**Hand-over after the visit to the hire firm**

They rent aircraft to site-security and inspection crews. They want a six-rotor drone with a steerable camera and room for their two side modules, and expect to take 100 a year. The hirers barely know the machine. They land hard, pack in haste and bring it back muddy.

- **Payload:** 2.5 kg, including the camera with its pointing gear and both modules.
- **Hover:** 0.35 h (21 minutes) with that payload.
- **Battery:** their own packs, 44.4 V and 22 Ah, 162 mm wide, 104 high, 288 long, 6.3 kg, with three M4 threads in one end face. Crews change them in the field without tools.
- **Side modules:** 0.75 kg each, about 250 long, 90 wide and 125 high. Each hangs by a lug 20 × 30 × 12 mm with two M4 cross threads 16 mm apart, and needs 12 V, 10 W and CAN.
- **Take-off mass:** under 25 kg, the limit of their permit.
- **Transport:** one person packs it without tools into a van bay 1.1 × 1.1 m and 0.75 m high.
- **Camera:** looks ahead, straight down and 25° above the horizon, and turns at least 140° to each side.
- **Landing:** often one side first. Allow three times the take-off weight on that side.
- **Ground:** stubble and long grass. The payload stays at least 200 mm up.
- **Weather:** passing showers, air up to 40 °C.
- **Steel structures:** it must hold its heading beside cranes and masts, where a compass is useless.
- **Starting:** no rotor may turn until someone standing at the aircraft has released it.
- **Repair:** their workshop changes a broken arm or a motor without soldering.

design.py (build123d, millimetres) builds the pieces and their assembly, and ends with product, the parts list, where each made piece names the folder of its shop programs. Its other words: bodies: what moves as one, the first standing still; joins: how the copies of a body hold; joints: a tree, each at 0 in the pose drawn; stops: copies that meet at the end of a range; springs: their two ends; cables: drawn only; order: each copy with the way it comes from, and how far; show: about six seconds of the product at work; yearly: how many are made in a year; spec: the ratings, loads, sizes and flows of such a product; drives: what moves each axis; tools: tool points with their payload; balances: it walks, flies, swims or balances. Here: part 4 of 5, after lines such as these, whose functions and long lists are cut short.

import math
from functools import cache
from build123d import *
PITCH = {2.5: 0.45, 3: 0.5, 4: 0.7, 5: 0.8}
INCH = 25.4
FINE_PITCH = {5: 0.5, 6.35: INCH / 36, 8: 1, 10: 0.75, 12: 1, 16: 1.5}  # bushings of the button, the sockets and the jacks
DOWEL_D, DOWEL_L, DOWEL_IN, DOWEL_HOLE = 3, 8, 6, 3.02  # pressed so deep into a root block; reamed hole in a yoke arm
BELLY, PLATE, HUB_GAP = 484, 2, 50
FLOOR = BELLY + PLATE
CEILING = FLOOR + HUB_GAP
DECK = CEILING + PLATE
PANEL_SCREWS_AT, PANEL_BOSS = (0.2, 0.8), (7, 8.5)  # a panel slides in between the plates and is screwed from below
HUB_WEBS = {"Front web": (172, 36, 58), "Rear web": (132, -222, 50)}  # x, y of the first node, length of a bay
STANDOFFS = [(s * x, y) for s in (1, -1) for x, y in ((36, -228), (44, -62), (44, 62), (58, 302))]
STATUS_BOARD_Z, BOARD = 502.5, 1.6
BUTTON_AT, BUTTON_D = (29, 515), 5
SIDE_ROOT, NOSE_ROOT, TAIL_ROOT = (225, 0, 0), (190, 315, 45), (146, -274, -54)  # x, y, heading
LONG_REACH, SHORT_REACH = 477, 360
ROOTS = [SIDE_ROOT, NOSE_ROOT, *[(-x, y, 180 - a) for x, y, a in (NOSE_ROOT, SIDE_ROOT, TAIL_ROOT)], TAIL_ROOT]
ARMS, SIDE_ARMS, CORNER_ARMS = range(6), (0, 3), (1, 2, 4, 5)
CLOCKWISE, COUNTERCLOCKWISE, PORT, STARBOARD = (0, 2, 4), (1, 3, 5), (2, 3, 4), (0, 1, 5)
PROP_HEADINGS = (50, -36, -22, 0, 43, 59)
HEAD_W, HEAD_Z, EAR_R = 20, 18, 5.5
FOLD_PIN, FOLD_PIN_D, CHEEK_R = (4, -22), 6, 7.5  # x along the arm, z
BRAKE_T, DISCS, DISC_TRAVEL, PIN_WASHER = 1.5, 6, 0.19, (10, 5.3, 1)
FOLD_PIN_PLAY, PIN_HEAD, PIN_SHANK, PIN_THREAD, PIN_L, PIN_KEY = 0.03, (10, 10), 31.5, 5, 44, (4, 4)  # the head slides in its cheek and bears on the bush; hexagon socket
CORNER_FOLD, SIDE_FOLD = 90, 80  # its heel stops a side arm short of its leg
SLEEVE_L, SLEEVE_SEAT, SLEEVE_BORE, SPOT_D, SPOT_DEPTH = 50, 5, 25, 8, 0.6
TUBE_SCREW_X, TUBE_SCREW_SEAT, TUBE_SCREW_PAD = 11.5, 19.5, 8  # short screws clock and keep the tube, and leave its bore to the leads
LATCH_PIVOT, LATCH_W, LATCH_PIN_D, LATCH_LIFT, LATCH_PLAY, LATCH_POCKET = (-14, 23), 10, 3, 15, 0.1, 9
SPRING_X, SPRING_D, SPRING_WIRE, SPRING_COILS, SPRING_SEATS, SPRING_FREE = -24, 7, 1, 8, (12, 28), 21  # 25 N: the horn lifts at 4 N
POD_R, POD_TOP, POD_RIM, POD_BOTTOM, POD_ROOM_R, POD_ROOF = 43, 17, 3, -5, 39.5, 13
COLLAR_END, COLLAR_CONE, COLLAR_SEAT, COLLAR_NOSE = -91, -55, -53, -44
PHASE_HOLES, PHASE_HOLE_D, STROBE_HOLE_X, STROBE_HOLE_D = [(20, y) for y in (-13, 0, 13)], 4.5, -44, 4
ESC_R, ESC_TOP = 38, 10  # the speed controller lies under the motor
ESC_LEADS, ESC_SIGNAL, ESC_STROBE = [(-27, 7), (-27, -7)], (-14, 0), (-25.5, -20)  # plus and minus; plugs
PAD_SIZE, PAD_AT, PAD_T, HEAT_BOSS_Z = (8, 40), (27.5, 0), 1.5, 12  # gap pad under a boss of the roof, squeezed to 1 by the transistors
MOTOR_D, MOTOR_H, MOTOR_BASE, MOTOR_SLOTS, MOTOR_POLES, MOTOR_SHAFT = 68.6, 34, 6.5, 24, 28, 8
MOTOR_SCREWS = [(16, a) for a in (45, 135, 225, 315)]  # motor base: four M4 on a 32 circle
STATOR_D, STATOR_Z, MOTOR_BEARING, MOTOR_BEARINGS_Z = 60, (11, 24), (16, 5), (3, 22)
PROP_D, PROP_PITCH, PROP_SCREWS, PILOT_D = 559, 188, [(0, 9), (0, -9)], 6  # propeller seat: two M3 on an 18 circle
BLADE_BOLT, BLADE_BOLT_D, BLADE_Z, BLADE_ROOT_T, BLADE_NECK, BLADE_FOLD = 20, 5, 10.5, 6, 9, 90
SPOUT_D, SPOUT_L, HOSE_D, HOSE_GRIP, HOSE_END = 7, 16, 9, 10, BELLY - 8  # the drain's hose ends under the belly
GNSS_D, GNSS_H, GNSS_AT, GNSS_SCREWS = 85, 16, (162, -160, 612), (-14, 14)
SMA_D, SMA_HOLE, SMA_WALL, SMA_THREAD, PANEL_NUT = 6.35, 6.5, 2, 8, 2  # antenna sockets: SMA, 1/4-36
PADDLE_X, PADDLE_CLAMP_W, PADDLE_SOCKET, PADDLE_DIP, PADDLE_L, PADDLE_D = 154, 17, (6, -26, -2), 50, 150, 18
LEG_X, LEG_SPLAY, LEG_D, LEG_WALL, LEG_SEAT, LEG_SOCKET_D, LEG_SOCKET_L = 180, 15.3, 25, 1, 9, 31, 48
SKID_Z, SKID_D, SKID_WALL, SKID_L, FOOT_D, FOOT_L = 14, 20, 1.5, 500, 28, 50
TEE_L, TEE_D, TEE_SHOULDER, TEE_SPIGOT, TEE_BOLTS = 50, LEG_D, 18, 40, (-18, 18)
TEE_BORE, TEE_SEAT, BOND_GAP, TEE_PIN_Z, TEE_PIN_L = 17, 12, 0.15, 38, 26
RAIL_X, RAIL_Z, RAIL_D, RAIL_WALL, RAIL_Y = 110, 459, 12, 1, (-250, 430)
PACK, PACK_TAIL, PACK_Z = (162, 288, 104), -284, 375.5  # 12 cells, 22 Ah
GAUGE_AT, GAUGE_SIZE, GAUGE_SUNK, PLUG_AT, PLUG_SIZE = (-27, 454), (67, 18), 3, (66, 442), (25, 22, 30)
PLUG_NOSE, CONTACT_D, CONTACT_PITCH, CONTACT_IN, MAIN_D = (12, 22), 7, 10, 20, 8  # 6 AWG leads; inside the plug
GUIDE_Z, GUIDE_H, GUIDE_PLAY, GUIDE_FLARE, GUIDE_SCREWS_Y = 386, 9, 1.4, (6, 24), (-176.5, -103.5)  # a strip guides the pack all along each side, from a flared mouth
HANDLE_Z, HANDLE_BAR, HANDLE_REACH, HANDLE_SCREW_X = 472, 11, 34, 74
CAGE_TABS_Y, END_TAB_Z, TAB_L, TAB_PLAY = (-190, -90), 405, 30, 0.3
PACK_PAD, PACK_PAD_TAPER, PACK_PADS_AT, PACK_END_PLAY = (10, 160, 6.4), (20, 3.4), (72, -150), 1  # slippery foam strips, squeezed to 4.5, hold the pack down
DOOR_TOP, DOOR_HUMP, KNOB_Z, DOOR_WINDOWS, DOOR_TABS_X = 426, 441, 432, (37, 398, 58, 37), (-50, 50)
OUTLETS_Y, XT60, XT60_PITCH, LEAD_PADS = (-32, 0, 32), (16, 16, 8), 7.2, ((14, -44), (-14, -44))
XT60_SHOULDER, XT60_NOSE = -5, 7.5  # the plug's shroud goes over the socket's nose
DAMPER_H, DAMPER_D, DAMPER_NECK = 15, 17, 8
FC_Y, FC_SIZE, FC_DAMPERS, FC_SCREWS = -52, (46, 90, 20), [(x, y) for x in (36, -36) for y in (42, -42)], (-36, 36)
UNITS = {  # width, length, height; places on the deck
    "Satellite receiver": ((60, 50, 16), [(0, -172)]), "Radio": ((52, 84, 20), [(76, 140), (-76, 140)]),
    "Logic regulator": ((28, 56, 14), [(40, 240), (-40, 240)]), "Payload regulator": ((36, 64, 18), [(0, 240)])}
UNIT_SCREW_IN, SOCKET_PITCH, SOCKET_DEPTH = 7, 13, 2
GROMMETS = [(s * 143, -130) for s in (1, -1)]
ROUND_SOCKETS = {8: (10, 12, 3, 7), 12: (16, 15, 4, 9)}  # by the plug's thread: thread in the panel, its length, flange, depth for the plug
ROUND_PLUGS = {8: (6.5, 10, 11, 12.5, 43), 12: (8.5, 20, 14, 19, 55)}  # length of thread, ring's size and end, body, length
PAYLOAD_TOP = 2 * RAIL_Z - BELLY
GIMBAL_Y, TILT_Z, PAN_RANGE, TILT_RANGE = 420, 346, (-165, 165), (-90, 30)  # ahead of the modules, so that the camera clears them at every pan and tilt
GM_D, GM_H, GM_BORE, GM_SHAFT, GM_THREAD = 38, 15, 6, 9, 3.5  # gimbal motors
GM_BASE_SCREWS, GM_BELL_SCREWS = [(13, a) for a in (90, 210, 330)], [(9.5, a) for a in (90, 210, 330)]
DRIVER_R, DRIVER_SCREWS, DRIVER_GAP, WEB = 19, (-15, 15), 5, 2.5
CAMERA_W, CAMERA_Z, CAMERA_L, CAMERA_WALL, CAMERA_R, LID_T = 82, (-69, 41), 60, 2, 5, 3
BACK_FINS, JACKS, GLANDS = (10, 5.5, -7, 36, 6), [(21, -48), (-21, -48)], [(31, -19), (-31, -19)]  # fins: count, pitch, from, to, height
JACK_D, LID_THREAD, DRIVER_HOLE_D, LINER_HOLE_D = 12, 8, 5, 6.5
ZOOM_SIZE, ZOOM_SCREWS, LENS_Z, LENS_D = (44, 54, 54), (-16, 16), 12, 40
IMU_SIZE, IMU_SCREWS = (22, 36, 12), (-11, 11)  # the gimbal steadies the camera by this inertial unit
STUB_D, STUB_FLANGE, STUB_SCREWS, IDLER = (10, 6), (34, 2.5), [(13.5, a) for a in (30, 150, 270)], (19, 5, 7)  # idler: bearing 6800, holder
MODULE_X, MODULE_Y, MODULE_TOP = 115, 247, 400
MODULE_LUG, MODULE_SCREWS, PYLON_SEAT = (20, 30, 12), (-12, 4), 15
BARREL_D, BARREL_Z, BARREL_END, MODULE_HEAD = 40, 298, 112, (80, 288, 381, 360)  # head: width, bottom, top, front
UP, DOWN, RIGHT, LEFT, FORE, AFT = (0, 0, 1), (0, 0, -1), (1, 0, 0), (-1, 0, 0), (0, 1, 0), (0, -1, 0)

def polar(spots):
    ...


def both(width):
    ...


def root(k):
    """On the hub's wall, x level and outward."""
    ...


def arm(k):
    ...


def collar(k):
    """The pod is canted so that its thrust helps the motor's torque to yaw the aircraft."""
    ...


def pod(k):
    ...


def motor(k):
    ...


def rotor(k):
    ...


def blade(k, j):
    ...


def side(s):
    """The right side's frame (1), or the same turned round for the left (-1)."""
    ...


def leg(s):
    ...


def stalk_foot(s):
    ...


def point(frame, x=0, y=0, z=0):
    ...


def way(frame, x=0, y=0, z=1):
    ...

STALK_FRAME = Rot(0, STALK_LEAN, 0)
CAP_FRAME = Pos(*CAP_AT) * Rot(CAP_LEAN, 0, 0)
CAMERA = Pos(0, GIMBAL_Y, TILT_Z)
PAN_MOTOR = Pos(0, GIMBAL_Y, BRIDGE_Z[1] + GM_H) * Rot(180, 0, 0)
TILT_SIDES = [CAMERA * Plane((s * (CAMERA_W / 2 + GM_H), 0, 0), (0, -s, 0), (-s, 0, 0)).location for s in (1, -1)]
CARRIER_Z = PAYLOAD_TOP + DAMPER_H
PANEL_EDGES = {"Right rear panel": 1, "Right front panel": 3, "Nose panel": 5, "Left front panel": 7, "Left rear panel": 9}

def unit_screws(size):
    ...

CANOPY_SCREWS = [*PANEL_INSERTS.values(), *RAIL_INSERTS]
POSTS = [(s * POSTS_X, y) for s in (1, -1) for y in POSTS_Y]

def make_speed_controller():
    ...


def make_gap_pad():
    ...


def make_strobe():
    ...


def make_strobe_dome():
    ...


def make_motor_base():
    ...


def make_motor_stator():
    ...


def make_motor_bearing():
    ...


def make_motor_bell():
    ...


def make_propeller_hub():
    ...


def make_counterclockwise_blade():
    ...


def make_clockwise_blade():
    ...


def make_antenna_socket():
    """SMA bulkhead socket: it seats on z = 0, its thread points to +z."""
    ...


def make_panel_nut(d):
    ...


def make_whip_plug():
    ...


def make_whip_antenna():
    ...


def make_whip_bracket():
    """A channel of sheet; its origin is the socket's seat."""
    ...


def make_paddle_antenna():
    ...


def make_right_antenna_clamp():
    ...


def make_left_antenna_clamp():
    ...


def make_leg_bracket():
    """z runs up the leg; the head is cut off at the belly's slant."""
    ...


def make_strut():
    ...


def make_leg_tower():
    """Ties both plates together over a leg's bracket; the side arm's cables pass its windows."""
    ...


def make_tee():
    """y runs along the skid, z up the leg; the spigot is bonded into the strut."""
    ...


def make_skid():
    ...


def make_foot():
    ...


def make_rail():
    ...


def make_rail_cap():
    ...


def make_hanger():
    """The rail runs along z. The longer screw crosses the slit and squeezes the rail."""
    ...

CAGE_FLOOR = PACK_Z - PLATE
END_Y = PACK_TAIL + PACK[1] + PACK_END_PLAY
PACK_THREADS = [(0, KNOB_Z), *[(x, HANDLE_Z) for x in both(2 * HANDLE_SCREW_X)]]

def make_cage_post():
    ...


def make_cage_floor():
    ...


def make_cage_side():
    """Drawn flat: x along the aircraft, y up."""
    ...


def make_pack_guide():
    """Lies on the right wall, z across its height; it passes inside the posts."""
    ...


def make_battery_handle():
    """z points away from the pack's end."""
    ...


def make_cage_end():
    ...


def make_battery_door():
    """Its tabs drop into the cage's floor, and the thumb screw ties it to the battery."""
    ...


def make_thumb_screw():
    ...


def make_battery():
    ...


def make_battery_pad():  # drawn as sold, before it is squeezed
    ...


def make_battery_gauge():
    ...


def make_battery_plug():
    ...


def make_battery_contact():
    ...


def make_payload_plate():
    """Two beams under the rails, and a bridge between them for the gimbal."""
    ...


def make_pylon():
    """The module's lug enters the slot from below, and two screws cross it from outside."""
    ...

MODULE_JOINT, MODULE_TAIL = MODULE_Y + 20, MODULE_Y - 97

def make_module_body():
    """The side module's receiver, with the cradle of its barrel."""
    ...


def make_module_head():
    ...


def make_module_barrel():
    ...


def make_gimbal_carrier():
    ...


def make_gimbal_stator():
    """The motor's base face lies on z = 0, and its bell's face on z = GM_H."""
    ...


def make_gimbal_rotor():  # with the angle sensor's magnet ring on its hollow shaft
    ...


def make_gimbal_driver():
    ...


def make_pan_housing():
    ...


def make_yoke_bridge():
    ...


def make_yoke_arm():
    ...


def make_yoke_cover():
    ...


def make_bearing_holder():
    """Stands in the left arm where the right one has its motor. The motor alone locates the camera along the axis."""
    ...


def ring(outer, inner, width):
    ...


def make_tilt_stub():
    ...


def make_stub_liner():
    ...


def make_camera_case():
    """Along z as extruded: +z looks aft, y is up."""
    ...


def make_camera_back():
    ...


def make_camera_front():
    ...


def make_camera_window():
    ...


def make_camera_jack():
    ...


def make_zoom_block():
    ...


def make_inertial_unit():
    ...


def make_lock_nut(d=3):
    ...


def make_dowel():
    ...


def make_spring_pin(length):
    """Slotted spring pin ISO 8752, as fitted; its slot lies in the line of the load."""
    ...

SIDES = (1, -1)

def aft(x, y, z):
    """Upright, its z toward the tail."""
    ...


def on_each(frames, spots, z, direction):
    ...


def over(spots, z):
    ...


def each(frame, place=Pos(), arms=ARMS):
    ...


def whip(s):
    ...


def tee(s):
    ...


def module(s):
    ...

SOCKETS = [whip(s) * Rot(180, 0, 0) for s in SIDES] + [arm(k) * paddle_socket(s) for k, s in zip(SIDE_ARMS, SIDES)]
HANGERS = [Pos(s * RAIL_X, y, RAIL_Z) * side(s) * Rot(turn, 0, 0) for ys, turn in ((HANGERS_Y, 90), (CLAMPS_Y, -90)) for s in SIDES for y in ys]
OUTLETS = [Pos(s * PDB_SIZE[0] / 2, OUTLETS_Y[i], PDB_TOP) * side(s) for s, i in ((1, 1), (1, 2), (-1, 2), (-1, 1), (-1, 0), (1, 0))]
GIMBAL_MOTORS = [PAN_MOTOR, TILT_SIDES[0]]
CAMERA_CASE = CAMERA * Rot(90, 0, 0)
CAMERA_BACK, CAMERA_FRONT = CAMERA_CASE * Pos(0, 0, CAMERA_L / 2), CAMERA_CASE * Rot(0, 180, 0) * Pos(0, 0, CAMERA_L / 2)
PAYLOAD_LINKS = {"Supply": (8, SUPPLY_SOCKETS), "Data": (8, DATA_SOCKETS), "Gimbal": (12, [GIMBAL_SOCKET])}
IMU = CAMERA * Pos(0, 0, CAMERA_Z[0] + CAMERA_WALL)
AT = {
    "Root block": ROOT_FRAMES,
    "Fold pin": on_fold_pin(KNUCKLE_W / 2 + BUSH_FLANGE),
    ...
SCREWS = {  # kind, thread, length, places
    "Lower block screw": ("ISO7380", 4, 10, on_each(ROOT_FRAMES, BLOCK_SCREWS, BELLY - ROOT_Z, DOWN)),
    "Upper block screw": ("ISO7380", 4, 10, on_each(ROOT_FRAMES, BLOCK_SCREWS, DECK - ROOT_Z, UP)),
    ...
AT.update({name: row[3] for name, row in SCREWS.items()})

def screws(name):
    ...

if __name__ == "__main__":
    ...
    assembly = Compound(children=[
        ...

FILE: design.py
        *[at * make_speed_controller() for at in each(pod, Pos(0, 0, ESC_TOP - BOARD))],  # Speed controller
        *[at * make_gap_pad() for at in each(pod, Pos(*PAD_AT, HEAT_BOSS_Z - PAD_T))],  # Gap pad
        *[at * make_strobe() for at in each(pod, Pos(0, 0, POD_BOTTOM), SIDE_ARMS)],  # Strobe
        *[at * make_strobe_dome() for at in each(pod, Pos(0, 0, POD_BOTTOM), SIDE_ARMS)],  # Strobe dome
        *[at * make_motor_base() for at in each(motor)],  # Motor base
        *[at * make_motor_stator() for at in each(motor)],  # Motor stator
        *[at * make_motor_bearing() for at in AT["Motor bearing"]],  # Motor bearing
        *[at * make_motor_bell() for at in each(rotor)],  # Motor bell
        *[at * make_propeller_hub() for at in each(rotor, Pos(0, 0, MOTOR_H), CLOCKWISE)],  # Clockwise hub
        *[at * make_propeller_hub() for at in each(rotor, Pos(0, 0, MOTOR_H), COUNTERCLOCKWISE)],  # Counterclockwise hub
        *[blade(k, j) * make_clockwise_blade() for k in CLOCKWISE for j in (0, 1)],  # Clockwise blade
        *[blade(k, j) * make_counterclockwise_blade() for k in COUNTERCLOCKWISE for j in (0, 1)],  # Counterclockwise blade
        arm(SIDE_ARMS[0]) * Pos(PADDLE_X, 0, 0) * make_right_antenna_clamp(),  # Right antenna clamp-1
        arm(SIDE_ARMS[1]) * Pos(PADDLE_X, 0, 0) * make_left_antenna_clamp(),  # Left antenna clamp-1
        *[at * make_antenna_socket() for at in SOCKETS],  # Antenna socket
        *[at * Pos(0, 0, SMA_WALL) * make_panel_nut(SMA_D) for at in SOCKETS],  # Socket nut
        *[at * Pos(0, 0, SMA_WALL + PANEL_NUT) * make_whip_plug() for at in SOCKETS[:2]],  # Whip plug
        *[at * Pos(0, 0, SMA_WALL + PANEL_NUT) * make_whip_antenna() for at in SOCKETS[:2]],  # Whip antenna
        *[at * Pos(0, 0, SMA_WALL + PANEL_NUT) * make_paddle_antenna() for at in SOCKETS[2:]],  # Arm antenna
        *[whip(s) * make_whip_bracket() for s in SIDES],  # Whip bracket
        *[side(s) * Pos(LEG_X, 0, FLOOR) * make_leg_tower() for s in SIDES],  # Leg tower
        *[leg(s) * make_leg_bracket() for s in SIDES],  # Leg bracket
        *[leg(s) * Pos(0, 0, -LEG_SEAT) * Rot(0, 90, 0) * make_strut() for s in SIDES],  # Strut
        *[tee(s) * make_tee() for s in SIDES],  # Tee
        *[at * make_spring_pin(TEE_PIN_L) for at in AT["Tee pin"]],  # Tee pin
        *[tee(s) * Pos(0, -SKID_L / 2, 0) * Rot(0, 0, 90) * make_skid() for s in SIDES],  # Skid
        *[at * make_foot() for at in AT["Foot"]],  # Foot
        *[Pos(s * RAIL_X, RAIL_Y[0], RAIL_Z) * Rot(0, 0, 90) * make_rail() for s in SIDES],  # Rail
        *[at * make_rail_cap() for at in AT["Rail cap"]],  # Rail cap
        *[at * make_hanger() for at in HANGERS],  # Hanger
        *[at * make_cage_post() for at in over(POSTS, PACK_Z)],  # Cage post
        Pos(0, 0, CAGE_FLOOR) * make_cage_floor(),  # Cage floor-1
        *[at * make_cage_side() for at in AT["Cage side"]],  # Cage side
        *[Pos(0, 0, GUIDE_Z) * Rot(0, turn, 0) * make_pack_guide() for turn in (0, 180)],  # Pack guide
        aft(0, END_Y + PLATE, END_TAB_Z) * make_cage_end(),  # Cage end-1
        aft(0, PACK_TAIL, 0) * make_battery_door(),  # Battery door-1
        aft(0, PACK_TAIL - PLATE, KNOB_Z) * make_thumb_screw(),  # Thumb screw-1
        *[Pos(s * PACK_PADS_AT[0], PACK_PADS_AT[1], BELLY) * make_battery_pad() for s in SIDES],  # Battery pad
        Pos() * make_battery(),  # Battery-1
        aft(0, PACK_TAIL, HANDLE_Z) * make_battery_handle(),  # Battery handle-1
        aft(GAUGE_AT[0], PACK_TAIL + GAUGE_SUNK, GAUGE_AT[1]) * make_battery_gauge(),  # Battery gauge-1
        aft(PLUG_AT[0], PACK_TAIL, PLUG_AT[1]) * make_battery_plug(),  # Battery plug-1
        *[aft(PLUG_AT[0], PACK_TAIL, PLUG_AT[1] + z) * make_battery_contact() for z in both(CONTACT_PITCH)],  # Battery contact
        Pos(0, 0, PAYLOAD_TOP - PLATE) * make_payload_plate(),  # Payload plate-1
        *[module(s) * Pos(0, MODULE_Y, MODULE_TOP) * make_pylon() for s in SIDES],  # Pylon
        *[module(s) * make_module_body() for s in SIDES],  # Module body
        *[module(s) * make_module_head() for s in SIDES],  # Module head
        *[module(s) * aft(0, MODULE_JOINT - 52, BARREL_Z) * make_module_barrel() for s in SIDES],  # Module barrel
        Pos(0, GIMBAL_Y, CARRIER_Z) * make_gimbal_carrier(),  # Gimbal carrier-1
        PAN_MOTOR * make_pan_housing(),  # Pan housing-1
        *[at * make_gimbal_stator() for at in GIMBAL_MOTORS],  # Gimbal stator
        *[at * make_gimbal_rotor() for at in GIMBAL_MOTORS],  # Gimbal rotor
        *[at * Pos(0, 0, -DRIVER_GAP) * Rot(180, 0, 0) * make_gimbal_driver() for at in GIMBAL_MOTORS],  # Gimbal driver
        CAMERA * make_yoke_bridge(),  # Yoke bridge-1
        *[at * make_dowel() for at in AT["Yoke dowel"]],  # Yoke dowel
        *[at * make_yoke_arm() for at in TILT_SIDES],  # Yoke arm
        *[at * make_yoke_cover() for at in TILT_SIDES],  # Yoke cover
        TILT_SIDES[1] * make_bearing_holder(),  # Bearing holder-1
        TILT_SIDES[1] * Pos(0, 0, IDLER[2] - IDLER[1]) * ring(IDLER[0], 13.3, IDLER[1]),  # Tilt bearing outer ring-1
        TILT_SIDES[1] * Pos(0, 0, IDLER[2] - IDLER[1]) * ring(12.9, STUB_D[0], IDLER[1]),  # Tilt bearing inner ring-1
        TILT_SIDES[1] * make_tilt_stub(),  # Tilt stub-1
        CAMERA_CASE * make_camera_case(),  # Camera case-1
        CAMERA_BACK * make_camera_back(),  # Camera back-1
        CAMERA_FRONT * make_camera_front(),  # Camera front-1
        CAMERA_FRONT * Pos(0, LENS_Z, LID_T) * make_camera_window(),  # Camera window-1
        *[CAMERA_BACK * Pos(*spot, LID_T - 1) * make_camera_jack() for spot in JACKS],  # Camera jack
        *[at * make_panel_nut(JACK_D) for at in on_each([CAMERA_BACK], JACKS, 0, DOWN)],  # Jack nut
        *[at * make_stub_liner() for at in TILT_SIDES[::-1]],  # Stub liner
        CAMERA * make_zoom_block(),  # Zoom camera-1
        IMU * make_inertial_unit(),  # Inertial unit-1
        *[at * make_lock_nut() for at in AT["Leg nut"]],  # Leg nut
        *[at * make_lock_nut() for at in AT["Board nut"]],  # Board nut
        *[at * make_lock_nut() for at in AT["Bracket nut"]],  # Bracket nut
        *[at * make_lock_nut() for at in AT["Skid nut"]],  # Skid nut
        *screws("Lower block screw"),  # Lower block screw
        *screws("Upper block screw"),  # Upper block screw
        *screws("Lower standoff screw"),  # Lower standoff screw
        *screws("Upper standoff screw"),  # Upper standoff screw
        *screws("Lower web screw"),  # Lower web screw
        *screws("Upper web screw"),  # Upper web screw
        *screws("Panel screw"),  # Panel screw
        *screws("Board screw"),  # Board screw
        *screws("Unit screw"),  # Unit screw
        *screws("Tray screw"),  # Tray screw
        *screws("Deck screw"),  # Deck screw
        *screws("Foot screw"),  # Foot screw
        *screws("Tail rail screw"),  # Tail rail screw
        *screws("Tail screw"),  # Tail screw
        *screws("Status screw"),  # Status screw
        *screws("Canopy screw"),  # Canopy screw
        *screws("Cap screw"),  # Cap screw
        *screws("Stalk screw"),  # Stalk screw
        *screws("Antenna screw"),  # Antenna screw
        *screws("Bracket screw"),  # Bracket screw
        *screws("Sleeve screw"),  # Sleeve screw
        *screws("Tube screw"),  # Tube screw
        *screws("Pod key screw"),  # Pod key screw
        *screws("Collar screw"),  # Collar screw
        *screws("Motor screw"),  # Motor screw
        *screws("Pod screw"),  # Pod screw
        *screws("Propeller screw"),  # Propeller screw
        *screws("Antenna clamp screw"),  # Antenna clamp screw
        *screws("Leg screw"),  # Leg screw
        *screws("Leg clamp screw"),  # Leg clamp screw
        *screws("Leg bolt"),  # Leg bolt
        *screws("Skid bolt"),  # Skid bolt
        *screws("Hanger screw"),  # Hanger screw
        *screws("Rail clamp screw"),  # Rail clamp screw
        *screws("Upper post screw"),  # Upper post screw
        *screws("Grip screw"),  # Grip screw
        *screws("Lower post screw"),  # Lower post screw
        *screws("Cage screw"),  # Cage screw
        *screws("Guide screw"),  # Guide screw
        *screws("Handle screw"),  # Handle screw
        *screws("Pylon screw"),  # Pylon screw
        *screws("Module screw"),  # Module screw
        *screws("Carrier screw"),  # Carrier screw
        *screws("Stator screw"),  # Stator screw
        *screws("Pan rotor screw"),  # Pan rotor screw
        *screws("Tilt rotor screw"),  # Tilt rotor screw
        *screws("Stub screw"),  # Stub screw
        *screws("Driver screw"),  # Driver screw
        *screws("Yoke screw"),  # Yoke screw
        *screws("Yoke cover screw"),  # Yoke cover screw
        *screws("Lid screw"),  # Lid screw
        *screws("Zoom screw"),  # Zoom screw
        *screws("Inertial unit screw"),  # Inertial unit screw
    ])


# ================================================================ pieces
LAMINATE, ALLOY, HARD_ALLOY = "phenolic laminate", "aluminium 6061-T6", "aluminium 7075-T6"
COMPOSITE = "mild steel strip with sintered bronze and PTFE lining"
CARBON, NYLON_BLACK, ANODISED = "#1b1c1f plastic", "#17181a plastic", "black anodised"
MOTOR_NAME = "brushless outrunner motor 6013, 180 KV, 44.4 V 58 A, 24 slots 28 poles"
GIMBAL_MOTOR_NAME = "hollow-shaft brushless gimbal motor 3506, 12 V 1.5 A, with encoder magnet"
BATTERY_NAME = "smart battery pack in an aluminium case, lithium 12S 44.4 V 22 Ah 25C, with protection, thermistor, switch and fuse"
PLUG_NAME = "anti-spark battery plug, two poles, keyed, 150 A, 350 A peak"
MODULE_NAME, STROBE_NAME, WHIP_NAME = "side payload module 12 V 10 W, CAN", "LED strobe 12 V 3 W", "whip antenna 2.4 GHz, SMA plug"


def made(name, material, finish, **more):
    return {name: {"folder": name.lower().replace(" ", "_"), "material": material, "finish": finish, **more}}


def bought(name, sold_as, material, finish, grams, threads=(), **more):
    return {name: {"bought": sold_as, "material": material, "finish": finish, "grams": grams, **({"threads": list(threads)} if threads else {}), **more}}


def thread(d, start, direction, length, male=False):
    return {"male": male, "d": d, "pitch": (PITCH | FINE_PITCH)[d], "from": list(start), "to": [a + b * length for a, b in zip(start, direction)]}


def propeller(hand):
    name = f"folding carbon propeller {PROP_D / INCH:.0f} x {PROP_PITCH / INCH:.1f}, {hand.lower()}, with friction pivots"
    return bought(f"{hand} hub", name, "aluminium", ANODISED, 22) | bought(f"{hand} blade", name, "carbon fibre composite", "#26282c plastic", 22)

def unit(name, sold_as, grams):
    return bought(name, sold_as, "aluminium", "dark grey paint", grams, [thread(3, (*spot, 0), UP, 7) for spot in unit_screws(UNITS[name][0])])


def round_link(name, kind, rating, socket_grams, plug_grams):
    size = PAYLOAD_LINKS[name][0]
    thread_d, length, flange, depth = ROUND_SOCKETS[size]
    return (bought(f"{name} socket", f"sensor panel socket {kind}, front mount, {rating}", "brass", "nickel", socket_grams, [thread(thread_d, (0, 0, 0), DOWN, length, True), thread(size, (0, 0, flange), DOWN, depth)])
            | bought(f"{name} plug", f"sensor cable plug {kind}, straight, {rating}", "PA6 and brass", NYLON_BLACK, plug_grams, [thread(size, (0, 0, 0), UP, ROUND_PLUGS[size][0], True)]))


PIECES = {}
for entry in (
    *[made(name, HARD_ALLOY, ANODISED) for name in ("Lower plate", "Upper plate", "Cage floor", "Payload plate")],
    *[made(name, LAMINATE, CARBON) for name in ("Controller tray", "Cage side", "Cage end", "Gimbal carrier", "Foot plate")],
    made("Battery door", LAMINATE, "#34353a plastic"),
    *[made(name, "PA12", NYLON_BLACK) for name in (
        *PANEL_EDGES, "Tail panel", "Tail rail", "Mast", "Top cap", "Stalk foot", "Antenna seat", "Pod cover", "Right antenna clamp", "Left antenna clamp", "Pylon",
        "Pack guide", "Battery handle", "Grip", "Pan housing", "Yoke bridge", "Yoke arm", "Yoke cover")],
    *[made(name, "PA12", "#33372e paint") for name in ("Camera back", "Camera front")],
    *[made(name, HARD_ALLOY, ANODISED) for name in ("Root block", "Side sleeve", "Corner sleeve", "Latch", "Hanger", "Long arm tube", "Short arm tube", "Strut", "Skid", "Rail", "Stalk")],
    *[made(name, ALLOY, ANODISED) for name in (*HUB_WEBS, "Leg tower", "Leg bracket", "Tee", "Cage post", "Bearing holder", "Tilt stub")],
    made("Camera case", "aluminium 6063-T6", "#33372e paint"),
    made("Whip bracket", "aluminium 5052-H32", ANODISED),
    made("Pod", "aluminium A356", "#1d1f22 paint"),
    made("Canopy", "ASA", "#eef1f5 plastic"),
    *[made(name, "foam", "black rubber") for name in ("Gasket", "Foot seal", "Well seal")],
    made("Fold pin", "stainless steel 420", "stainless steel"),
    made("Latch spring", "stainless steel 304", "stainless steel"),
    made("Status window", "resin", "#8d8e86 plastic"),
    made("Red lens", "resin", "#ff2a1a plastic", folder="lens"), made("Green lens", "resin", "#2cf08a plastic", folder="lens"),
    *[made(name, "FR4", "green") for name in ("Distribution board", "Speed controller", "Gimbal driver", "Status board")],
    bought("Motor base", MOTOR_NAME, "aluminium", ANODISED, 42, [thread(4, (*spot, 0), UP, MOTOR_BASE) for spot in polar(MOTOR_SCREWS)]),
    bought("Motor stator", MOTOR_NAME, "copper on silicon steel", "copper", 146),
    bought("Motor bearing", MOTOR_NAME, "steel", "steel", 4),
    bought("Motor bell", MOTOR_NAME, "aluminium and steel", ANODISED, 96, [thread(3, (*spot, MOTOR_H), DOWN, 5.5) for spot in PROP_SCREWS]),
    propeller("Clockwise"), propeller("Counterclockwise"),
    bought("Gimbal stator", GIMBAL_MOTOR_NAME, "aluminium and copper", ANODISED, 36, [thread(2.5, (*spot, 0), UP, GM_THREAD + 0.5) for spot in polar(GM_BASE_SCREWS)]),
    bought("Gimbal rotor", GIMBAL_MOTOR_NAME, "aluminium and steel", ANODISED, 26, [thread(2.5, (*spot, GM_H), DOWN, GM_THREAD + 0.5) for spot in polar(GM_BELL_SCREWS)]),
    bought("Battery", BATTERY_NAME, "aluminium", "#1c1f24 paint", 6290, [thread(4, (x, PACK_TAIL, z), FORE, 9) for x, z in PACK_THREADS]),
    bought("Battery gauge", BATTERY_NAME, "PC", "#55575c plastic", 10),
    bought("Battery plug", PLUG_NAME, "PA6", "#d6d23c plastic", 16), bought("Battery contact", PLUG_NAME, "brass", "gold", 11),
    bought("Arm socket", "XT60PW-F board socket, right-angle, 60 A", "PA6", "yellow plastic", 5),
    bought("Arm plug", "XT60-M plug, 60 A", "PA6", "yellow plastic", 4),
    bought("Phase socket", "bullet socket 3.5 mm, 60 A", "brass", "gold", 0.5), bought("Phase plug", "bullet plug 3.5 mm, sprung, 60 A", "brass", "gold", 0.5),
    round_link("Supply", "M8 A, 3 pins", "60 V, 3 A", 6.3, 6), round_link("Data", "M8 A, 4 pins", "30 V, 3 A", 6.3, 6), round_link("Gimbal", "M12 A, 5 pins", "60 V, 4 A", 21, 23),
    bought("Module socket nut", "panel nut M10 x 0.75", "brass", "nickel", 1, [thread(ROUND_SOCKETS[8][0], (0, 0, 0), UP, PANEL_NUT)]),
    bought("Gimbal socket nut", "panel nut M16 x 1.5", "brass", "nickel", 1.3, [thread(ROUND_SOCKETS[12][0], (0, 0, 0), UP, PANEL_NUT)]),
    bought("Video plug", "SMA cable plug 50 ohm", "brass", "gold", 3, [thread(SMA_D, (0, 0, 0), UP, 7)]),
    bought("Inertial unit", "gyro and accelerometer unit with CAN, two sockets, 12 V 0.3 W", "aluminium", "dark grey paint", 14, [thread(3, (0, y, 0), UP, 7) for y in IMU_SCREWS]),
    bought("Flight controller", "flight controller 5 V 3 W, two inertial units and barometer", "aluminium", "dark grey paint", 85, [thread(3, (0, y, 0), UP, 7) for y in FC_SCREWS]),
    unit("Satellite receiver", "twin-antenna satellite receiver 5 V 1 W, MMCX sockets", 48), unit("Radio", "data radio 12 V 6 W", 95),
    unit("Logic regulator", "DC-DC converter 60 V to 5 V 5 A and 12 V 1 A", 36), unit("Payload regulator", "DC-DC converter 60 V to 12 V 8 A, outlets fused at 4 A, 2 A and 2 A", 62),
    bought("Compass", "compass and backup satellite receiver 5 V 0.3 W", "ceramic", "#b9a77c plastic", 22),
    bought("Satellite antenna", "satellite antenna 85 mm, active, with 500 mm lead and MMCX plug", "ASA", "#24262b plastic", 62, [thread(3, (0, y, 0), UP, 7) for y in GNSS_SCREWS]),
    *[bought(name, "SMA bulkhead socket 50 ohm", "brass", "gold", 3, [thread(SMA_D, (0, 0, 0), UP, SMA_WALL + SMA_THREAD, True)]) for name in ("Antenna socket", "Video socket")],
    *[bought(name, "SMA panel nut 1/4-36", "brass", "gold", 0.4, [thread(SMA_D, (0, 0, 0), UP, PANEL_NUT)]) for name in ("Socket nut", "Video nut")],
    bought("Whip plug", WHIP_NAME, "brass", "nickel", 22, [thread(SMA_D, (0, 0, 0), UP, 7)]),
    bought("Whip antenna", WHIP_NAME, "ABS", NYLON_BLACK, 20),
    bought("Arm antenna", "sleeve antenna 900 MHz, SMA plug", "ABS", NYLON_BLACK, 24, [thread(SMA_D, (0, 0, 0), UP, 7)]),
    bought("Strobe", STROBE_NAME, "ABS", NYLON_BLACK, 10), bought("Strobe dome", STROBE_NAME, "PC", "clear", 5),
    bought("Safety button", "miniature panel push button, M5 x 0.5 bushing, 24 V 0.1 A", "brass", "nickel", 2, [thread(BUTTON_D, (0, 0, 0), DOWN, 7, True)]),
    bought("Button nut", "panel nut M5 x 0.5", "brass", "nickel", 0.4, [thread(BUTTON_D, (0, 0, 0), UP, PANEL_NUT)]),
    bought("Module body", MODULE_NAME, "aluminium", "#141519 paint", 300, [thread(4, (-MODULE_LUG[0] / 2, MODULE_Y + y, MODULE_TOP + MODULE_LUG[2] / 2), RIGHT, MODULE_LUG[0]) for y in MODULE_SCREWS]),
    bought("Module head", MODULE_NAME, "ABS", "#46555f paint", 330), bought("Module barrel", MODULE_NAME, "aluminium", "chrome", 120),
    bought("Zoom camera", "zoom camera block 12 V 4 W, with electronic roll levelling", "aluminium", "dark grey paint", 170, [thread(3, (0, y, CAMERA_Z[1] - CAMERA_WALL), DOWN, 6) for y in ZOOM_SCREWS]),
    bought("Camera window", "glass window 40 x 2", "glass", "clear", 6),
    bought("Camera jack", "circular push-pull connector, M12 x 1 bushing, with plug", "brass", "black chrome", 8, [thread(JACK_D, (0, 0, 0), DOWN, 7, True)]),
    bought("Jack nut", "panel nut M12 x 1", "brass", "nickel", 1, [thread(JACK_D, (0, 0, 0), UP, PANEL_NUT)]),
    bought("Stub liner", "rubber sleeve grommet for a 6 mm bore, 18 long", "silicone", "black rubber", 0.4),
    bought("Pod grommet", "rubber sleeve grommet for a 22 x 12 slot, 6 long", "silicone", "black rubber", 0.7),
    bought("Root liner", "rubber sleeve for a 21 mm bore, 11 long", "silicone", "black rubber", 0.8),
    bought("Drain hose", "silicone hose 7 x 9", "silicone", "clear", 3.2, tube=HOSE_D),
    bought("Rail cap", "rubber end cap for 12 tube", "rubber EPDM", "black rubber", 1.8),
    bought("Phase sleeve", "rubber sleeve grommet for a 4.5 mm bore, 10.5 long", "silicone", "black rubber", 0.1),
    bought("Standoff", "hexagon standoff M3 x 50, female-female, aluminium", "aluminium", ANODISED, 3.2, [thread(3, (0, 0, 0), UP, 9), thread(3, (0, 0, HUB_GAP), DOWN, 9)]),
    bought("Board spacer", "nylon spacer M3 x 6, plain, outside 6", "PA6", "white plastic", 0.2),
    bought("Gasket spacer", "nylon spacer M3 x 1, plain, outside 6", "PA6", "white plastic", 0.03),
    bought("Battery pad", "self-adhesive soft foam strip 10 x 6.4, 160 long, 15 kPa, faced with PTFE slip tape, ends skived", "foam", "black rubber", 1.4),
    bought("Latch pin", "slotted spring pin ISO 8752 3 x 20, heavy duty, stainless", "stainless steel 420", "stainless steel", 0.66, flexible=True),
    bought("Tee pin", "slotted spring pin ISO 8752 3 x 26, heavy duty, stainless", "stainless steel 420", "stainless steel", 0.86, flexible=True),
    bought("Fold bush", "flanged composite bush 6 x 8 x 8, flange 12", COMPOSITE, "tin-plated steel", 1.79),
    bought("Plain fold bush", "PTFE-lined sleeve bearing, bore 6, outside 8, 10 long", COMPOSITE, "tin-plated steel", 1.7),
    bought("Friction washer", "friction washer 8 x 15 x 1.5", LAMINATE, "#5a3a22 plastic", 0.26),
    bought("Disc spring", "disc spring DIN 2093 A, 10 x 5.2 x 0.5, 325 N, stainless", "stainless spring steel 301", "stainless steel", 0.22, flexible=True),
    bought("Controller damper", "soft damping ball 17 x 15, thin-walled, 0.6 N/mm, for 25 g", "silicone", "#3f6fc0 rubber", 1),
    bought("Damper", "rubber damping ball 17 x 15", "silicone", "black rubber", 2.2),
    bought("Foot", "rubber end cap for 20 tube", "rubber EPDM", "black rubber", 17),
    bought("Gap pad", "thermal gap pad 8 x 40 x 1.5, 6 W/mK", "silicone", "#8fa3c4 plastic", 1.5),
    bought("Lead grommet", "rubber grommet for a 24 mm hole, 2 mm panel, gripping two 8 mm leads", "rubber EPDM", "black rubber", 2.4),
    bought("Coax grommet", "rubber grommet for a 6 mm hole, 6 x 4, 1.5 mm panel", "rubber EPDM", "black rubber", 0.23),
    bought("Grommet", "rubber grommet for a 10 mm hole, 2 mm panel", "rubber EPDM", "black rubber", 0.3),
    bought("Thumb screw", "knurled thumb screw M4 x 8, with collar, head 16 x 9.5, with nylon locking patch", "stainless steel 303", "blackened steel", 8.3, [thread(4, (0, 0, 0), DOWN, 8, True)]),
    {name: {"bought": "BEARING 6800"} for name in ("Tilt bearing outer ring", "Tilt bearing inner ring")},
    {"Insert": {"bought": "INSERT M3x4"}, **{name: {"bought": f"ISO2338 {DOWEL_D}x{DOWEL_L}", "finish": "stainless steel"} for name in ("Block dowel", "Yoke dowel")}},
    {"Pin washer": {"bought": "ISO7089 M5", "finish": "stainless steel"}, "Brake nut": {"bought": "ISO7040 M5", "finish": "stainless steel"}},
    {name: {"bought": "ISO10511 M3", "finish": "stainless steel"} for name in ("Leg nut", "Board nut", "Bracket nut", "Skid nut")},
    {name: {"bought": f"{kind} {'' if kind == 'TAPPING' else 'M'}{d}x{length}", "finish": "stainless steel"} for name, (kind, d, length, _) in SCREWS.items()},
):
    PIECES |= entry


# ================================================================ copies by name
def nth(name, index=0, count=1):
    """The copies of a piece that belong to the index-th arm or side, which takes count of them."""
    return [f"{name}-{index * count + i + 1}" for i in range(count)]


def one(name, index=0):
    return nth(name, index)[0]


def every(name):
    return nth(name, 0, len(AT[name]))


def among(k, *kinds, count=1):
    """For pieces that only some arms have: kinds are (name, those arms)."""
    return [copy for name, arms in kinds if k in arms for copy in nth(name, arms.index(k), count)]


def sleeve_of(k):
    return among(k, ("Side sleeve", SIDE_ARMS), ("Corner sleeve", CORNER_ARMS))[0]


def tube_of(k):
    return among(k, ("Long arm tube", SIDE_ARMS), ("Short arm tube", CORNER_ARMS))[0]


def lens_of(k):
    return among(k, ("Red lens", PORT), ("Green lens", STARBOARD))[0]


def hub_of(k):
    return among(k, ("Clockwise hub", CLOCKWISE), ("Counterclockwise hub", COUNTERCLOCKWISE))[0]


def blades_of(k):
    return among(k, ("Clockwise blade", CLOCKWISE), ("Counterclockwise blade", COUNTERCLOCKWISE), count=2)


def motor_of(k):
    return [one("Motor base", k), one("Motor stator", k), *nth("Motor bearing", k, 2)]


ANTENNA_CLAMPS = ["Right antenna clamp-1", "Left antenna clamp-1"]
BODIES = {"frame": []}
for k in ARMS:
    BODIES[f"arm {k + 1}"] = [
        *[one(name, k) for name in ("Fold bush", "Plain fold bush", "Friction washer", "Pod key screw", "Pod", "Pod grommet", "Pod cover", "Speed controller", "Gap pad")], sleeve_of(k), tube_of(k), lens_of(k), *motor_of(k),
        *[copy for name, count in (("Tube screw", 2), ("Sleeve screw", 2), ("Collar screw", 2), ("Motor screw", 4), ("Pod screw", 3), ("Phase sleeve", 3), ("Phase socket", 3), ("Phase plug", 3))
          for copy in nth(name, k, count)]]
    BODIES[f"latch {k + 1}"] = nth("Latch", k)
    BODIES[f"rotor {k + 1}"] = [one("Motor bell", k), hub_of(k), *nth("Propeller screw", k, 2)]
    BODIES |= {f"blade {k + 1}{letter}": [copy] for letter, copy in zip("ab", blades_of(k))}
for i, k in enumerate(SIDE_ARMS):
    BODIES[f"arm {k + 1}"] += [ANTENNA_CLAMPS[i], one("Antenna socket", i + 2), one("Socket nut", i + 2),
                               *[one(name, i) for name in ("Coax grommet", "Strobe", "Strobe dome", "Arm antenna", "Antenna clamp screw")]]
BODIES["yoke"] = ["Gimbal rotor-1", "Yoke bridge-1", "Gimbal stator-2", "Gimbal driver-2", "Bearing holder-1", "Tilt bearing outer ring-1", *nth("Yoke arm", 0, 2), *nth("Yoke cover", 0, 2),
                  *every("Stator screw")[3:], *nth("Driver screw", 1, 2), *every("Pan rotor screw"), *every("Yoke screw"), *every("Yoke dowel"), *every("Yoke cover screw")]
BODIES["camera"] = ["Gimbal rotor-2", "Tilt stub-1", "Tilt bearing inner ring-1", "Camera case-1", "Camera back-1", "Camera front-1", "Camera window-1", "Zoom camera-1",
                    "Inertial unit-1", *nth("Stub liner", 0, 2), *nth("Camera jack", 0, 2), *nth("Jack nut", 0, 2), *[copy for name in ("Tilt rotor screw", "Stub screw", "Lid screw", "Zoom screw", "Inertial unit screw") for copy in every(name)]]

JOINS = [
    *[[one("Insert", i), one(name), "press"] for i, name in enumerate([*PANEL_EDGES, "Tail rail", "Tail rail"])],  # melted in
    ["Status window-1", "Tail panel-1", "glue"], ["Gasket-1", "Upper plate-1", "glue"], ["Compass-1", "Mast-1", "glue"], ["Battery gauge-1", "Battery-1", "glue"],
    *[[copy, "Lower plate-1", "snap"] for copy in ("Lead grommet-1", *nth("Grommet", 0, len(GROMMETS)))],
    *[[copy, plate, "snap"] for name, plates in (("Controller damper", ("Upper plate-1", "Controller tray-1")), ("Damper", ("Payload plate-1", "Gimbal carrier-1"))) for copy in every(name) for plate in plates],
    ["Well seal-1", "Mast-1", "glue"], ["Drain hose-1", "Mast-1", "press"],
    *[[one("Hanger", 4 * level + 2 * i + j), one("Rail", i), "clamp"] for level in (0, 1) for i in (0, 1) for j in (0, 1)],
    ["Battery plug-1", "Battery-1", "press"], ["Camera window-1", "Camera front-1", "glue"],
    ["Stub liner-1", "Tilt stub-1", "press"], ["Stub liner-2", "Gimbal rotor-2", "press"], *[[copy, "Yoke bridge-1", "press"] for copy in every("Yoke dowel")],
    ["Tilt bearing inner ring-1", "Tilt stub-1", "press"],
]
for k in ARMS:
    JOINS += [*[[one(name, k), sleeve_of(k), "press"] for name in ("Fold bush", "Plain fold bush")], [one("Friction washer", k), sleeve_of(k), "glue"],
              *[[copy, one("Root block", k), "press"] for copy in (one("Latch pin", k), one("Root liner", k), *nth("Block dowel", k, 4))],
              *[join for socket, plug in zip(nth("Phase socket", k, 3), nth("Phase plug", k, 3)) for join in ([socket, one("Speed controller", k), "solder"], [plug, socket, "press"])],
              [sleeve_of(k), tube_of(k), "clamp"], [one("Pod", k), tube_of(k), "clamp"],
              [lens_of(k), one("Pod cover", k), "glue"], [one("Gap pad", k), one("Pod", k), "glue"], *[[copy, one("Pod", k), "press"] for copy in (one("Pod grommet", k), *nth("Phase sleeve", k, 3))],
              [one("Arm socket", k), "Distribution board-1", "solder"], [one("Arm plug", k), one("Arm socket", k), "press"]]
for i, k in enumerate(SIDE_ARMS):
    JOINS += [[one("Strobe", i), one("Pod cover", k), "glue"], [one("Strobe dome", i), one("Strobe", i), "glue"], [one("Coax grommet", i), tube_of(k), "snap"],
              [one("Battery pad", i), "Lower plate-1", "glue"], [one("Foot seal", i), one("Stalk foot", i), "glue"], [ANTENNA_CLAMPS[i], tube_of(k), "clamp"], [one("Leg bracket", i), one("Strut", i), "clamp"],
              [one("Tee", i), one("Strut", i), "glue"], [one("Tee pin", i), one("Tee", i), "press"], [one("Rail cap", i), one("Rail", i), "press"], *[[copy, one("Skid", i), "press"] for copy in nth("Foot", i, 2)]]


# ================================================================ joints and drives
def hinge(name, on, frame, at, axis, **more):
    return {"name": name, "type": "hinge", "on": on, "moves": name, "at": point(frame, *at), "axis": way(frame, *axis), **more}


def spin_sense(k):
    return -1 if k in CLOCKWISE else 1


def crosswise(k):
    """How far the rotor turns on until its hub lies across the arm."""
    return spin_sense(k) * (ROOTS[k][2] + 90 - PROP_HEADINGS[k]) % 180


def stowed(k, j):
    """From a hub that lies across the arm, each blade swings in toward the root."""
    across = PROP_HEADINGS[k] - ROOTS[k][2] + spin_sense(k) * crosswise(k) + 180 * j
    return BLADE_FOLD if across % 360 == 90 else -BLADE_FOLD


def fold(k):
    return SIDE_FOLD if k in SIDE_ARMS else CORNER_FOLD


JOINTS, STOPS, SPRINGS, DRIVES = [], [], [], []
for k in ARMS:
    n, block, latch = k + 1, one("Root block", k), one("Latch", k)
    JOINTS += [
        hinge(f"latch {n}", "frame", root(k), (LATCH_PIVOT[0], 0, LATCH_PIVOT[1]), AFT, range=[0, LATCH_LIFT]),
        hinge(f"arm {n}", "frame", arm(k), (FOLD_PIN[0], 0, FOLD_PIN[1]), FORE, range=[0, fold(k)], after={f"latch {n}": LATCH_LIFT, f"rotor {n}": crosswise(k)}, holds_by=[latch, sleeve_of(k)]),
        hinge(f"rotor {n}", f"arm {n}", motor(k), (0, 0, MOTOR_H / 2), (0, 0, spin_sense(k))),
        *[hinge(f"blade {n}{letter}", f"rotor {n}", blade(k, j), (0, 0, 0), UP, range=[-BLADE_FOLD, BLADE_FOLD], holds_by=[hub_of(k), blades_of(k)[j]]) for j, letter in enumerate("ab")]]
    STOPS += [{"joint": f"latch {n}", "at": at, "between": [latch, block]} for at in (0, LATCH_LIFT)]
    STOPS += [{"joint": f"arm {n}", "at": 0, "between": [sleeve_of(k), block]},
              {"joint": f"arm {n}", "at": fold(k), "between": [sleeve_of(k), block]}]
    SPRINGS += [{"copy": one("Latch spring", k), "from": ["frame", point(root(k), SPRING_X, 0, SPRING_SEATS[0])], "to": [f"latch {n}", point(root(k), SPRING_X, 0, SPRING_SEATS[1])]}]
    DRIVES += [{"joint": f"rotor {n}", "by": [one("Motor base", k), one("Motor bell", k)], "rated": 1.85, "peak": 2.9, "speed": 6292 * 6}]
JOINTS += [hinge("pan", "frame", PAN_MOTOR, (0, 0, GM_H / 2), DOWN, range=list(PAN_RANGE), moves="yoke"),
           hinge("tilt", "yoke", CAMERA, (0, 0, 0), RIGHT, range=list(TILT_RANGE), moves="camera")]
STOPS += [{"joint": "pan", "at": at, "between": ["Yoke bridge-1", "Pan housing-1"]} for at in PAN_RANGE]
DRIVES += [{"joint": joint, "by": [one("Gimbal stator", i), one("Gimbal rotor", i)], "rated": 0.1, "peak": 0.15, "speed": 180} for i, joint in enumerate(("pan", "tilt"))]


# ================================================================ order of assembly
def put(copies, direction=UP, travel=40, frame=Pos()):
    return {"put": [copies] if isinstance(copies, str) else copies, "from": way(frame, *direction), "travel": travel}


def group(name, first, *steps):
    return {"group": name, "steps": [{"put": [first] if isinstance(first, str) else first}, *steps]}


def fit(name, index=0, count=None, more=2):
    """Screws, nuts or bushes go in along their own axes: one step for each direction."""
    steps, count = {}, count or len(AT[name])
    for copy, at in zip(nth(name, index, count), AT[name][index * count:]):
        direction = tuple(round(v, 4) + 0.0 for v in way(at))
        steps.setdefault(direction, put([], direction, (SCREWS[name][2] if name in SCREWS else 6) + more))["put"].append(copy)
    return list(steps.values())


def antenna_steps(i, antenna):
    return [put(one("Antenna socket", i), DOWN, 12, SOCKETS[i]), put(one("Socket nut", i), UP, 12, SOCKETS[i]), put(antenna, UP, 12, SOCKETS[i])]


def arm_groups(k):
    n, strobe = k + 1, among(k, ("Strobe", SIDE_ARMS), ("Strobe dome", SIDE_ARMS))
    steps = [
        group(f"pod cover {n}", one("Pod cover", k), put(lens_of(k), UP, 15, pod(k)), *([put(strobe, DOWN, 10, pod(k))] if strobe else [])),
        group(f"speed controller {n}", one("Speed controller", k), put(nth("Phase socket", k, 3), DOWN, 12, pod(k)), put(nth("Phase plug", k, 3), UP, 10, pod(k))),
        group(f"pod {n}", one("Pod", k), put(one("Pod grommet", k), LEFT, 50, arm(k)), put([*motor_of(k), one("Motor bell", k)], UP, 20, pod(k)), *fit("Motor screw", k, 4),
              put([one("Gap pad", k), *nth("Phase sleeve", k, 3)], DOWN, 25, pod(k)), put(f"@speed controller {n}", DOWN, 25, pod(k)), put(f"@pod cover {n}", DOWN, 25, pod(k)), *fit("Pod screw", k, 3))]
    extras = []
    if k in SIDE_ARMS:
        i = SIDE_ARMS.index(k)
        steps += [group(f"arm antenna {n}", ANTENNA_CLAMPS[i], *antenna_steps(i + 2, one("Arm antenna", i)))]
        extras = [put(one("Coax grommet", i), UP, 6, AT["Coax grommet"][i]), put(f"@arm antenna {n}", RIGHT, LONG_REACH - PADDLE_X, arm(k)), *fit("Antenna clamp screw", i, 1)]
    return steps + [group(f"arm {n}", sleeve_of(k), *fit("Fold bush", k, 1), *fit("Plain fold bush", k, 1, 6), put(one("Friction washer", k), AFT, 12, arm(k)), put(tube_of(k), RIGHT, SLEEVE_L, arm(k)),
                          *fit("Tube screw", k, 2), *fit("Sleeve screw", k, 2), *extras, put(f"@pod {n}", RIGHT, 45, arm(k)), *fit("Pod key screw", k, 1), *fit("Collar screw", k, 2))]


def arm_steps(k):
    """The arm's leads go in through the root block with their plug on, and are plugged in through the deck's window."""
    return [put(f"@arm {k + 1}", RIGHT, 30, arm(k)), put(one("Fold pin", k), FORE, PIN_L + 10, root(k)),
            *[put(copy, AFT, 14, root(k)) for copy in (one("Pin washer", k), *nth("Disc spring", k, DISCS), one("Brake nut", k))],
            put(one("Latch spring", k), UP, 20), put(one("Latch", k), UP, 20), put(one("Latch pin", k), AFT, HEAD_W + 1, root(k)), put(one("Arm plug", k), RIGHT, 12, OUTLETS[k])]


def leg_steps(i, s):
    return [group(f"leg {i + 1}", one("Skid", i), put(one("Tee", i), FORE, SKID_L / 2 + TEE_L), *fit("Skid bolt", i, 2), *fit("Skid nut", i, 2), *[put(copy, UP, FOOT_L, at) for copy, at in zip(nth("Foot", i, 2), AT["Foot"][2 * i:])],
                  put(one("Strut", i), UP, TEE_SPIGOT + 5, leg(s)), put(one("Tee pin", i), RIGHT, TEE_PIN_L + 2, leg(s))),
            put(f"@leg {i + 1}", DOWN, LEG_SOCKET_L, leg(s)), *fit("Leg bolt", i, 1), *fit("Leg nut", i, 1), *fit("Leg clamp screw", i, 2)]


def panel_steps(i, name):
    """A panel slides in from outside, midway between its two arms."""
    outward = (Vector(way(root((i - 1) % len(ARMS)), 1, 0, 0)) + Vector(way(root(i), 1, 0, 0))).normalized()
    return [group(name.lower(), one(name), put(one("Insert", i), UP, 8)), put(f"@{name.lower()}", tuple(outward), 30), *fit("Panel screw", i, len(PANEL_SCREWS_AT))]


def stalk_steps(i, s):
    frame = stalk_foot(s) * STALK_FRAME
    return [group(f"satellite antenna {i + 1}", one("Antenna seat", i), put(one("Satellite antenna", i), UP, 10), *fit("Antenna screw", i, 2), put(one("Stalk", i), DOWN, 20, frame), *fit("Stalk screw", 2 * i + 1, 1)),
            group(f"stalk {i + 1}", one("Stalk foot", i), put(one("Foot seal", i), DOWN, 5), put(f"@satellite antenna {i + 1}", UP, 20, frame), *fit("Stalk screw", 2 * i, 1))]


ORDER = [
    {"put": ["Lower plate-1"]},
    put(["Lead grommet-1", *nth("Grommet", 0, len(GROMMETS))], UP, 10),
    *fit("Supply socket", more=8), *fit("Data socket", more=8), *fit("Gimbal socket", more=11), *fit("Module socket nut", more=6), put("Gimbal socket nut-1", UP, 16),
    put("Video socket-1", UP, 12), put("Video nut-1", DOWN, 12),
    *[group(f"root block {k + 1}", one("Root block", k), *fit("Block dowel", k, 4), *fit("Root liner", k, 1, 6)) for k in ARMS],
    *[put(f"@root block {k + 1}") for k in ARMS], *fit("Lower block screw"),
    put([copy for name in HUB_WEBS for copy in nth(name, 0, 2)]), *fit("Lower web screw"),
    group("distribution board", "Distribution board-1", put(nth("Arm socket", 0, 6), UP, 10)),
    *fit("Board screw"), put(nth("Board spacer", 0, 4), UP, 20), put("@distribution board", UP, 60), *fit("Board nut"),
    put(nth("Leg tower", 0, 2)), put(nth("Battery pad", 0, 2), DOWN, 10),
    group("cage", "Cage floor-1", put(nth("Cage post", 0, 4)), *fit("Lower post screw"), put("Cage side-1", RIGHT, 20), put("Cage end-1", LEFT, 200), put("Cage side-2", LEFT, 20), *fit("Cage screw"),
          put("Pack guide-1", LEFT, 20), put("Pack guide-2", RIGHT, 20), *fit("Guide screw")),
    put("@cage", DOWN), *fit("Upper post screw"),
    put(nth("Grip", 0, 2), DOWN, 20), *fit("Grip screw"),
    put(nth("Hanger", 0, 4), DOWN), *fit("Hanger screw", 0, 4), put(nth("Rail", 0, 2), FORE, RAIL_Y[1] - RAIL_Y[0]), *fit("Rail clamp screw", 0, 4), *fit("Rail cap", more=8),
    *[group(f"whip {i + 1}", one("Whip bracket", i), *antenna_steps(i, [one("Whip plug", i), one("Whip antenna", i)])) for i in (0, 1)],
    put("@whip 1", DOWN, 20), put("@whip 2", DOWN, 20), *fit("Bracket screw"), *fit("Bracket nut"),
    group("tail rail", "Tail rail-1", put(every("Insert")[len(PANEL_EDGES):], UP, 8)),
    group("mast", "Mast-1", put("Compass-1", UP, 10, CAP_FRAME), put("Top cap-1", UP, 15, CAP_FRAME), *fit("Cap screw"), put("Well seal-1", UP, 45), put("Drain hose-1", DOWN, HOSE_GRIP + 2)),
    group("flight controller", "Controller tray-1", put("Flight controller-1", UP, 10), *fit("Tray screw")),
    group("deck", "Upper plate-1", put(nth("Standoff", 0, len(STANDOFFS)), DOWN, 10), *fit("Upper standoff screw"),
          put([copy for name, (_, spots) in UNITS.items() for copy in nth(name, 0, len(spots))], UP, 20), *fit("Unit screw"),
          put("@mast", UP, 70), *fit("Deck screw"), put("@tail rail", DOWN, 20), *fit("Tail rail screw"),
          put(every("Controller damper"), UP, 10), put("@flight controller", UP, 10)),
    put("@deck", UP, 70), *fit("Upper block screw"), *fit("Lower standoff screw"), *fit("Upper web screw"),
    *[step for i, name in enumerate(PANEL_EDGES) for step in panel_steps(i, name)],
    put(nth("Leg bracket", 0, 2), DOWN), *fit("Leg screw"), *leg_steps(0, 1), *leg_steps(1, -1),
    group("tail panel", "Tail panel-1", put("Status window-1", FORE, 25), put("Safety button-1", AFT, 20), put("Button nut-1", FORE, 20), put("Status board-1", FORE, 25), *fit("Status screw")),
    put("@tail panel", AFT), *fit("Tail screw"),
    *[step for k in ARMS for step in arm_groups(k) + arm_steps(k)],
    group("camera back", "Camera back-1", put(nth("Camera jack", 0, 2), AFT, 15), put(nth("Jack nut", 0, 2), FORE, 10)),
    group("camera front", "Camera front-1", put("Camera window-1", FORE, 15)),
    group("camera", "Camera case-1", put(["Gimbal stator-2", "Gimbal rotor-2"], RIGHT, 15), *fit("Tilt rotor screw"), put("Tilt stub-1", LEFT, 15), *fit("Stub screw"),
          put(["Tilt bearing outer ring-1", "Tilt bearing inner ring-1"], LEFT, 10), put("Inertial unit-1", FORE, CAMERA_L), *fit("Inertial unit screw"),
          *[{"put": [one("Stub liner", i)], "path": [[s * 22, 0, 0], [0, CAMERA_L, 0]]} for i, s in enumerate(SIDES)],
          put("Zoom camera-1", FORE, CAMERA_L + 5), *fit("Zoom screw"), put("@camera back", AFT, 15), put("@camera front", FORE, 15), *fit("Lid screw")),
    group("idler arm", "Yoke arm-2", put("Bearing holder-1", RIGHT, 20), *fit("Stator screw", 2, 3)),
    group("gimbal", "Yoke bridge-1", *fit("Yoke dowel"), put(["Gimbal stator-1", "Gimbal rotor-1"], UP, 10), *fit("Pan rotor screw"), put("Pan housing-1", UP, 20), *fit("Stator screw", 0, 3),
          put("Gimbal driver-1", UP, 20), *fit("Driver screw", 0, 2), put("Yoke arm-1", RIGHT, 15), *fit("Yoke screw", 0, 2), put("@camera", LEFT, 120), *fit("Stator screw", 1, 3),
          put("@idler arm", LEFT, 20), *fit("Yoke screw", 1, 2), put("Gimbal driver-2", RIGHT, 15), *fit("Driver screw", 1, 2),
          put("Yoke cover-1", RIGHT, 10), put("Yoke cover-2", LEFT, 10), *fit("Yoke cover screw")),
    group("payload", "Payload plate-1", put(every("Damper"), UP, 10), put("Gimbal carrier-1", UP, 10), put("@gimbal", DOWN, 30), *fit("Carrier screw"),
          put(nth("Pylon", 0, 2), DOWN, 15), *fit("Pylon screw"), put(nth("Hanger", 1, 4), UP, 15), *fit("Hanger screw", 1, 4)),
    put("@payload", FORE, 160), *fit("Rail clamp screw", 1, 4),
    *[put([one(name, i) for name in ("Module body", "Module head", "Module barrel")], DOWN, 30) for i in (0, 1)], *fit("Module screw"),
    *[step for name in PAYLOAD_LINKS for step in fit(f"{name} plug", more=6)], put("Video plug-1", DOWN, 10),
    *stalk_steps(0, 1), *stalk_steps(1, -1),
    group("canopy", "Canopy-1", put("@stalk 1", UP, 20), put("@stalk 2", UP, 20), put(nth("Foot plate", 0, 2), DOWN, 10), *fit("Foot screw")),
    put("Gasket-1", UP, 110), put(nth("Gasket spacer", 0, len(CANOPY_SCREWS)), UP, 5), put("@canopy", UP, 110), *fit("Canopy screw"),
    group("battery", ["Battery-1", "Battery gauge-1"], put("Battery handle-1", AFT, 10), *fit("Handle screw")),
    put("@battery", AFT, PACK[1] + 20), {"put": ["Battery door-1"], "path": [[0, 0, 8], [0, -20, 0]]}, put("Thumb screw-1", AFT, 15), put(["Battery plug-1", *nth("Battery contact", 0, 2)], AFT, CONTACT_IN + 5),
    *[step for k in ARMS for step in (put([hub_of(k), *blades_of(k)], UP, 15, pod(k)), *fit("Propeller screw", k, 2))],
]


# ================================================================ cables
BLACK, RED, GREY, BLUE = "black rubber", "#d8321e plastic", "#7d8187 plastic", "#2b4f9e plastic"
POWER_D, PHASE_D, SIGNAL_D, COAX_D, FINE_D, BUS_D, VIDEO_D = 4.2, 3, 2.5, 2.5, 1.4, 2, 1.1  # 12 and 14 AWG; screened leads; RG316; twin lead; gimbal harness; micro coax
FC_Z, UNDER_DECK = DECK + DAMPER_H + PLATE + FC_SIZE[2] / 2, CEILING - 7


def on(body, frame, *spots):
    return [(body, Vector(point(frame, *spot))) for spot in spots]


def fixed(*spots):
    return on("frame", Pos(), *spots)


def cable(d, finish, corners):
    """Straight runs from corner to corner, each corner rounded as widely as its two runs allow."""
    runs = [b - a for (_, a), (_, b) in zip(corners, corners[1:])]
    ways = [run.normalized() for run in runs]
    turns = [0, *[math.tan(math.radians(a.get_angle(b)) / 2) for a, b in zip(ways, ways[1:])], 0]
    radii = [0.98 * run.length / max(a + b, 0.01) for run, a, b in zip(runs, turns, turns[1:])]
    through = [(*corners[0], ways[0])]
    for i, (body, corner) in enumerate(corners[1:-1], 1):
        tangent = turns[i] * min(radii[i - 1], radii[i], 12 * d)
        through += [(body, corner - ways[i - 1] * tangent, ways[i - 1]), (body, corner + ways[i] * tangent, ways[i])] if tangent > 0.5 else [(body, corner, ways[i])]
    through += [(*corners[-1], ways[-1])]
    spaced = [a for a, b in zip(through, through[1:]) if (a[1] - b[1]).length > 1 or a is through[0]] + through[-1:]
    return {"d": d, "finish": finish, "through": [[body, [round(v, 2) for v in at], [round(v, 4) for v in heading]] for body, at, heading in spaced]}


def side_socket(centre, size, s, row, out):
    """From a socket in a cased unit's flank, straight out to a corner."""
    x, y, z = centre
    return fixed((x + s * (size[0] / 2 - SOCKET_DEPTH), y + row * SOCKET_PITCH, z), (x + s * (size[0] / 2 + out), y + row * SOCKET_PITCH, z))


def end_socket(centre, size, s, across, out):
    x, y, z = centre
    return fixed((x + across, y + s * (size[1] / 2 - SOCKET_DEPTH), z), (x + across, y + s * (size[1] / 2 + out), z))


def on_deck(name, index=0):
    size, spots = UNITS[name]
    return (*spots[index], DECK + size[2] / 2), size


FC, PAYLOAD_REGULATOR = ((0, FC_Y, FC_Z), FC_SIZE), on_deck("Payload regulator")
HUB_LOOPS = [[(98, 64), (133, 64)], [(152, 120), (92, 215)], [(122, -92), (70, -170)]]  # side, nose and tail arm: slack for the fold

def to_arm(k, across, z, height):
    """Round the slack loop in the hub, and through the root block into the sleeve."""
    s, loop = math.copysign(1, ROOTS[k][0]), HUB_LOOPS[0 if k in SIDE_ARMS else 1 if ROOTS[k][1] > 0 else 2]
    entry = loop[-1][0] - SIDE_ROOT[0] if k in SIDE_ARMS else -52
    return (fixed(*[(s * x, y, height) for x, y in loop]) + on("frame", root(k), (entry, across, z), (-12, across, z))
            + on(f"arm {k + 1}", arm(k), (TUBE_SCREW_X, across, z), (SLEEVE_L, across, z)))


def into_pod(k, across, z):
    return on(f"arm {k + 1}", collar(k), (COLLAR_END - 30, across, z), (-POD_ROOM_R - 2, across, z))


def arm_cables(k):
    body, board, s = f"arm {k + 1}", ESC_TOP - BOARD, math.copysign(1, ROOTS[k][0])
    cables = []
    for pole, finish, (x, y) in zip(SIDES, (RED, BLACK), ESC_LEADS):
        plug = on("frame", OUTLETS[k], *[(u, pole * XT60_PITCH / 2, XT60[2] / 2) for u in (XT60_SHOULDER + XT60[0], 36)])
        cables += [cable(POWER_D, finish, plug + to_arm(k, pole * 2.6, -5, 517 + 2.5 * pole) + into_pod(k, pole * 3.4, 2.2) + on(body, pod(k), (x, y, board - POWER_D / 2)))]
    row = 0 if k in SIDE_ARMS else math.copysign(1, ROOTS[k][1])
    controller = side_socket(*FC, s, row, 44)
    signal = controller + fixed((s * 74, controller[0][1].Y + (42 if row >= 0 else -28), 526)) + to_arm(k, 0, 4, 526) + into_pod(k, 0, 5) + on(body, pod(k), (ESC_SIGNAL[0] - 3, 0, board - 2.3))
    return cables + [cable(SIGNAL_D, GREY, signal)] + [cable(PHASE_D, BLACK, on(body, pod(k), (*spot, POD_ROOF - 1), (*spot, POD_TOP + STATOR_Z[0] - 3))) for spot in PHASE_HOLES]
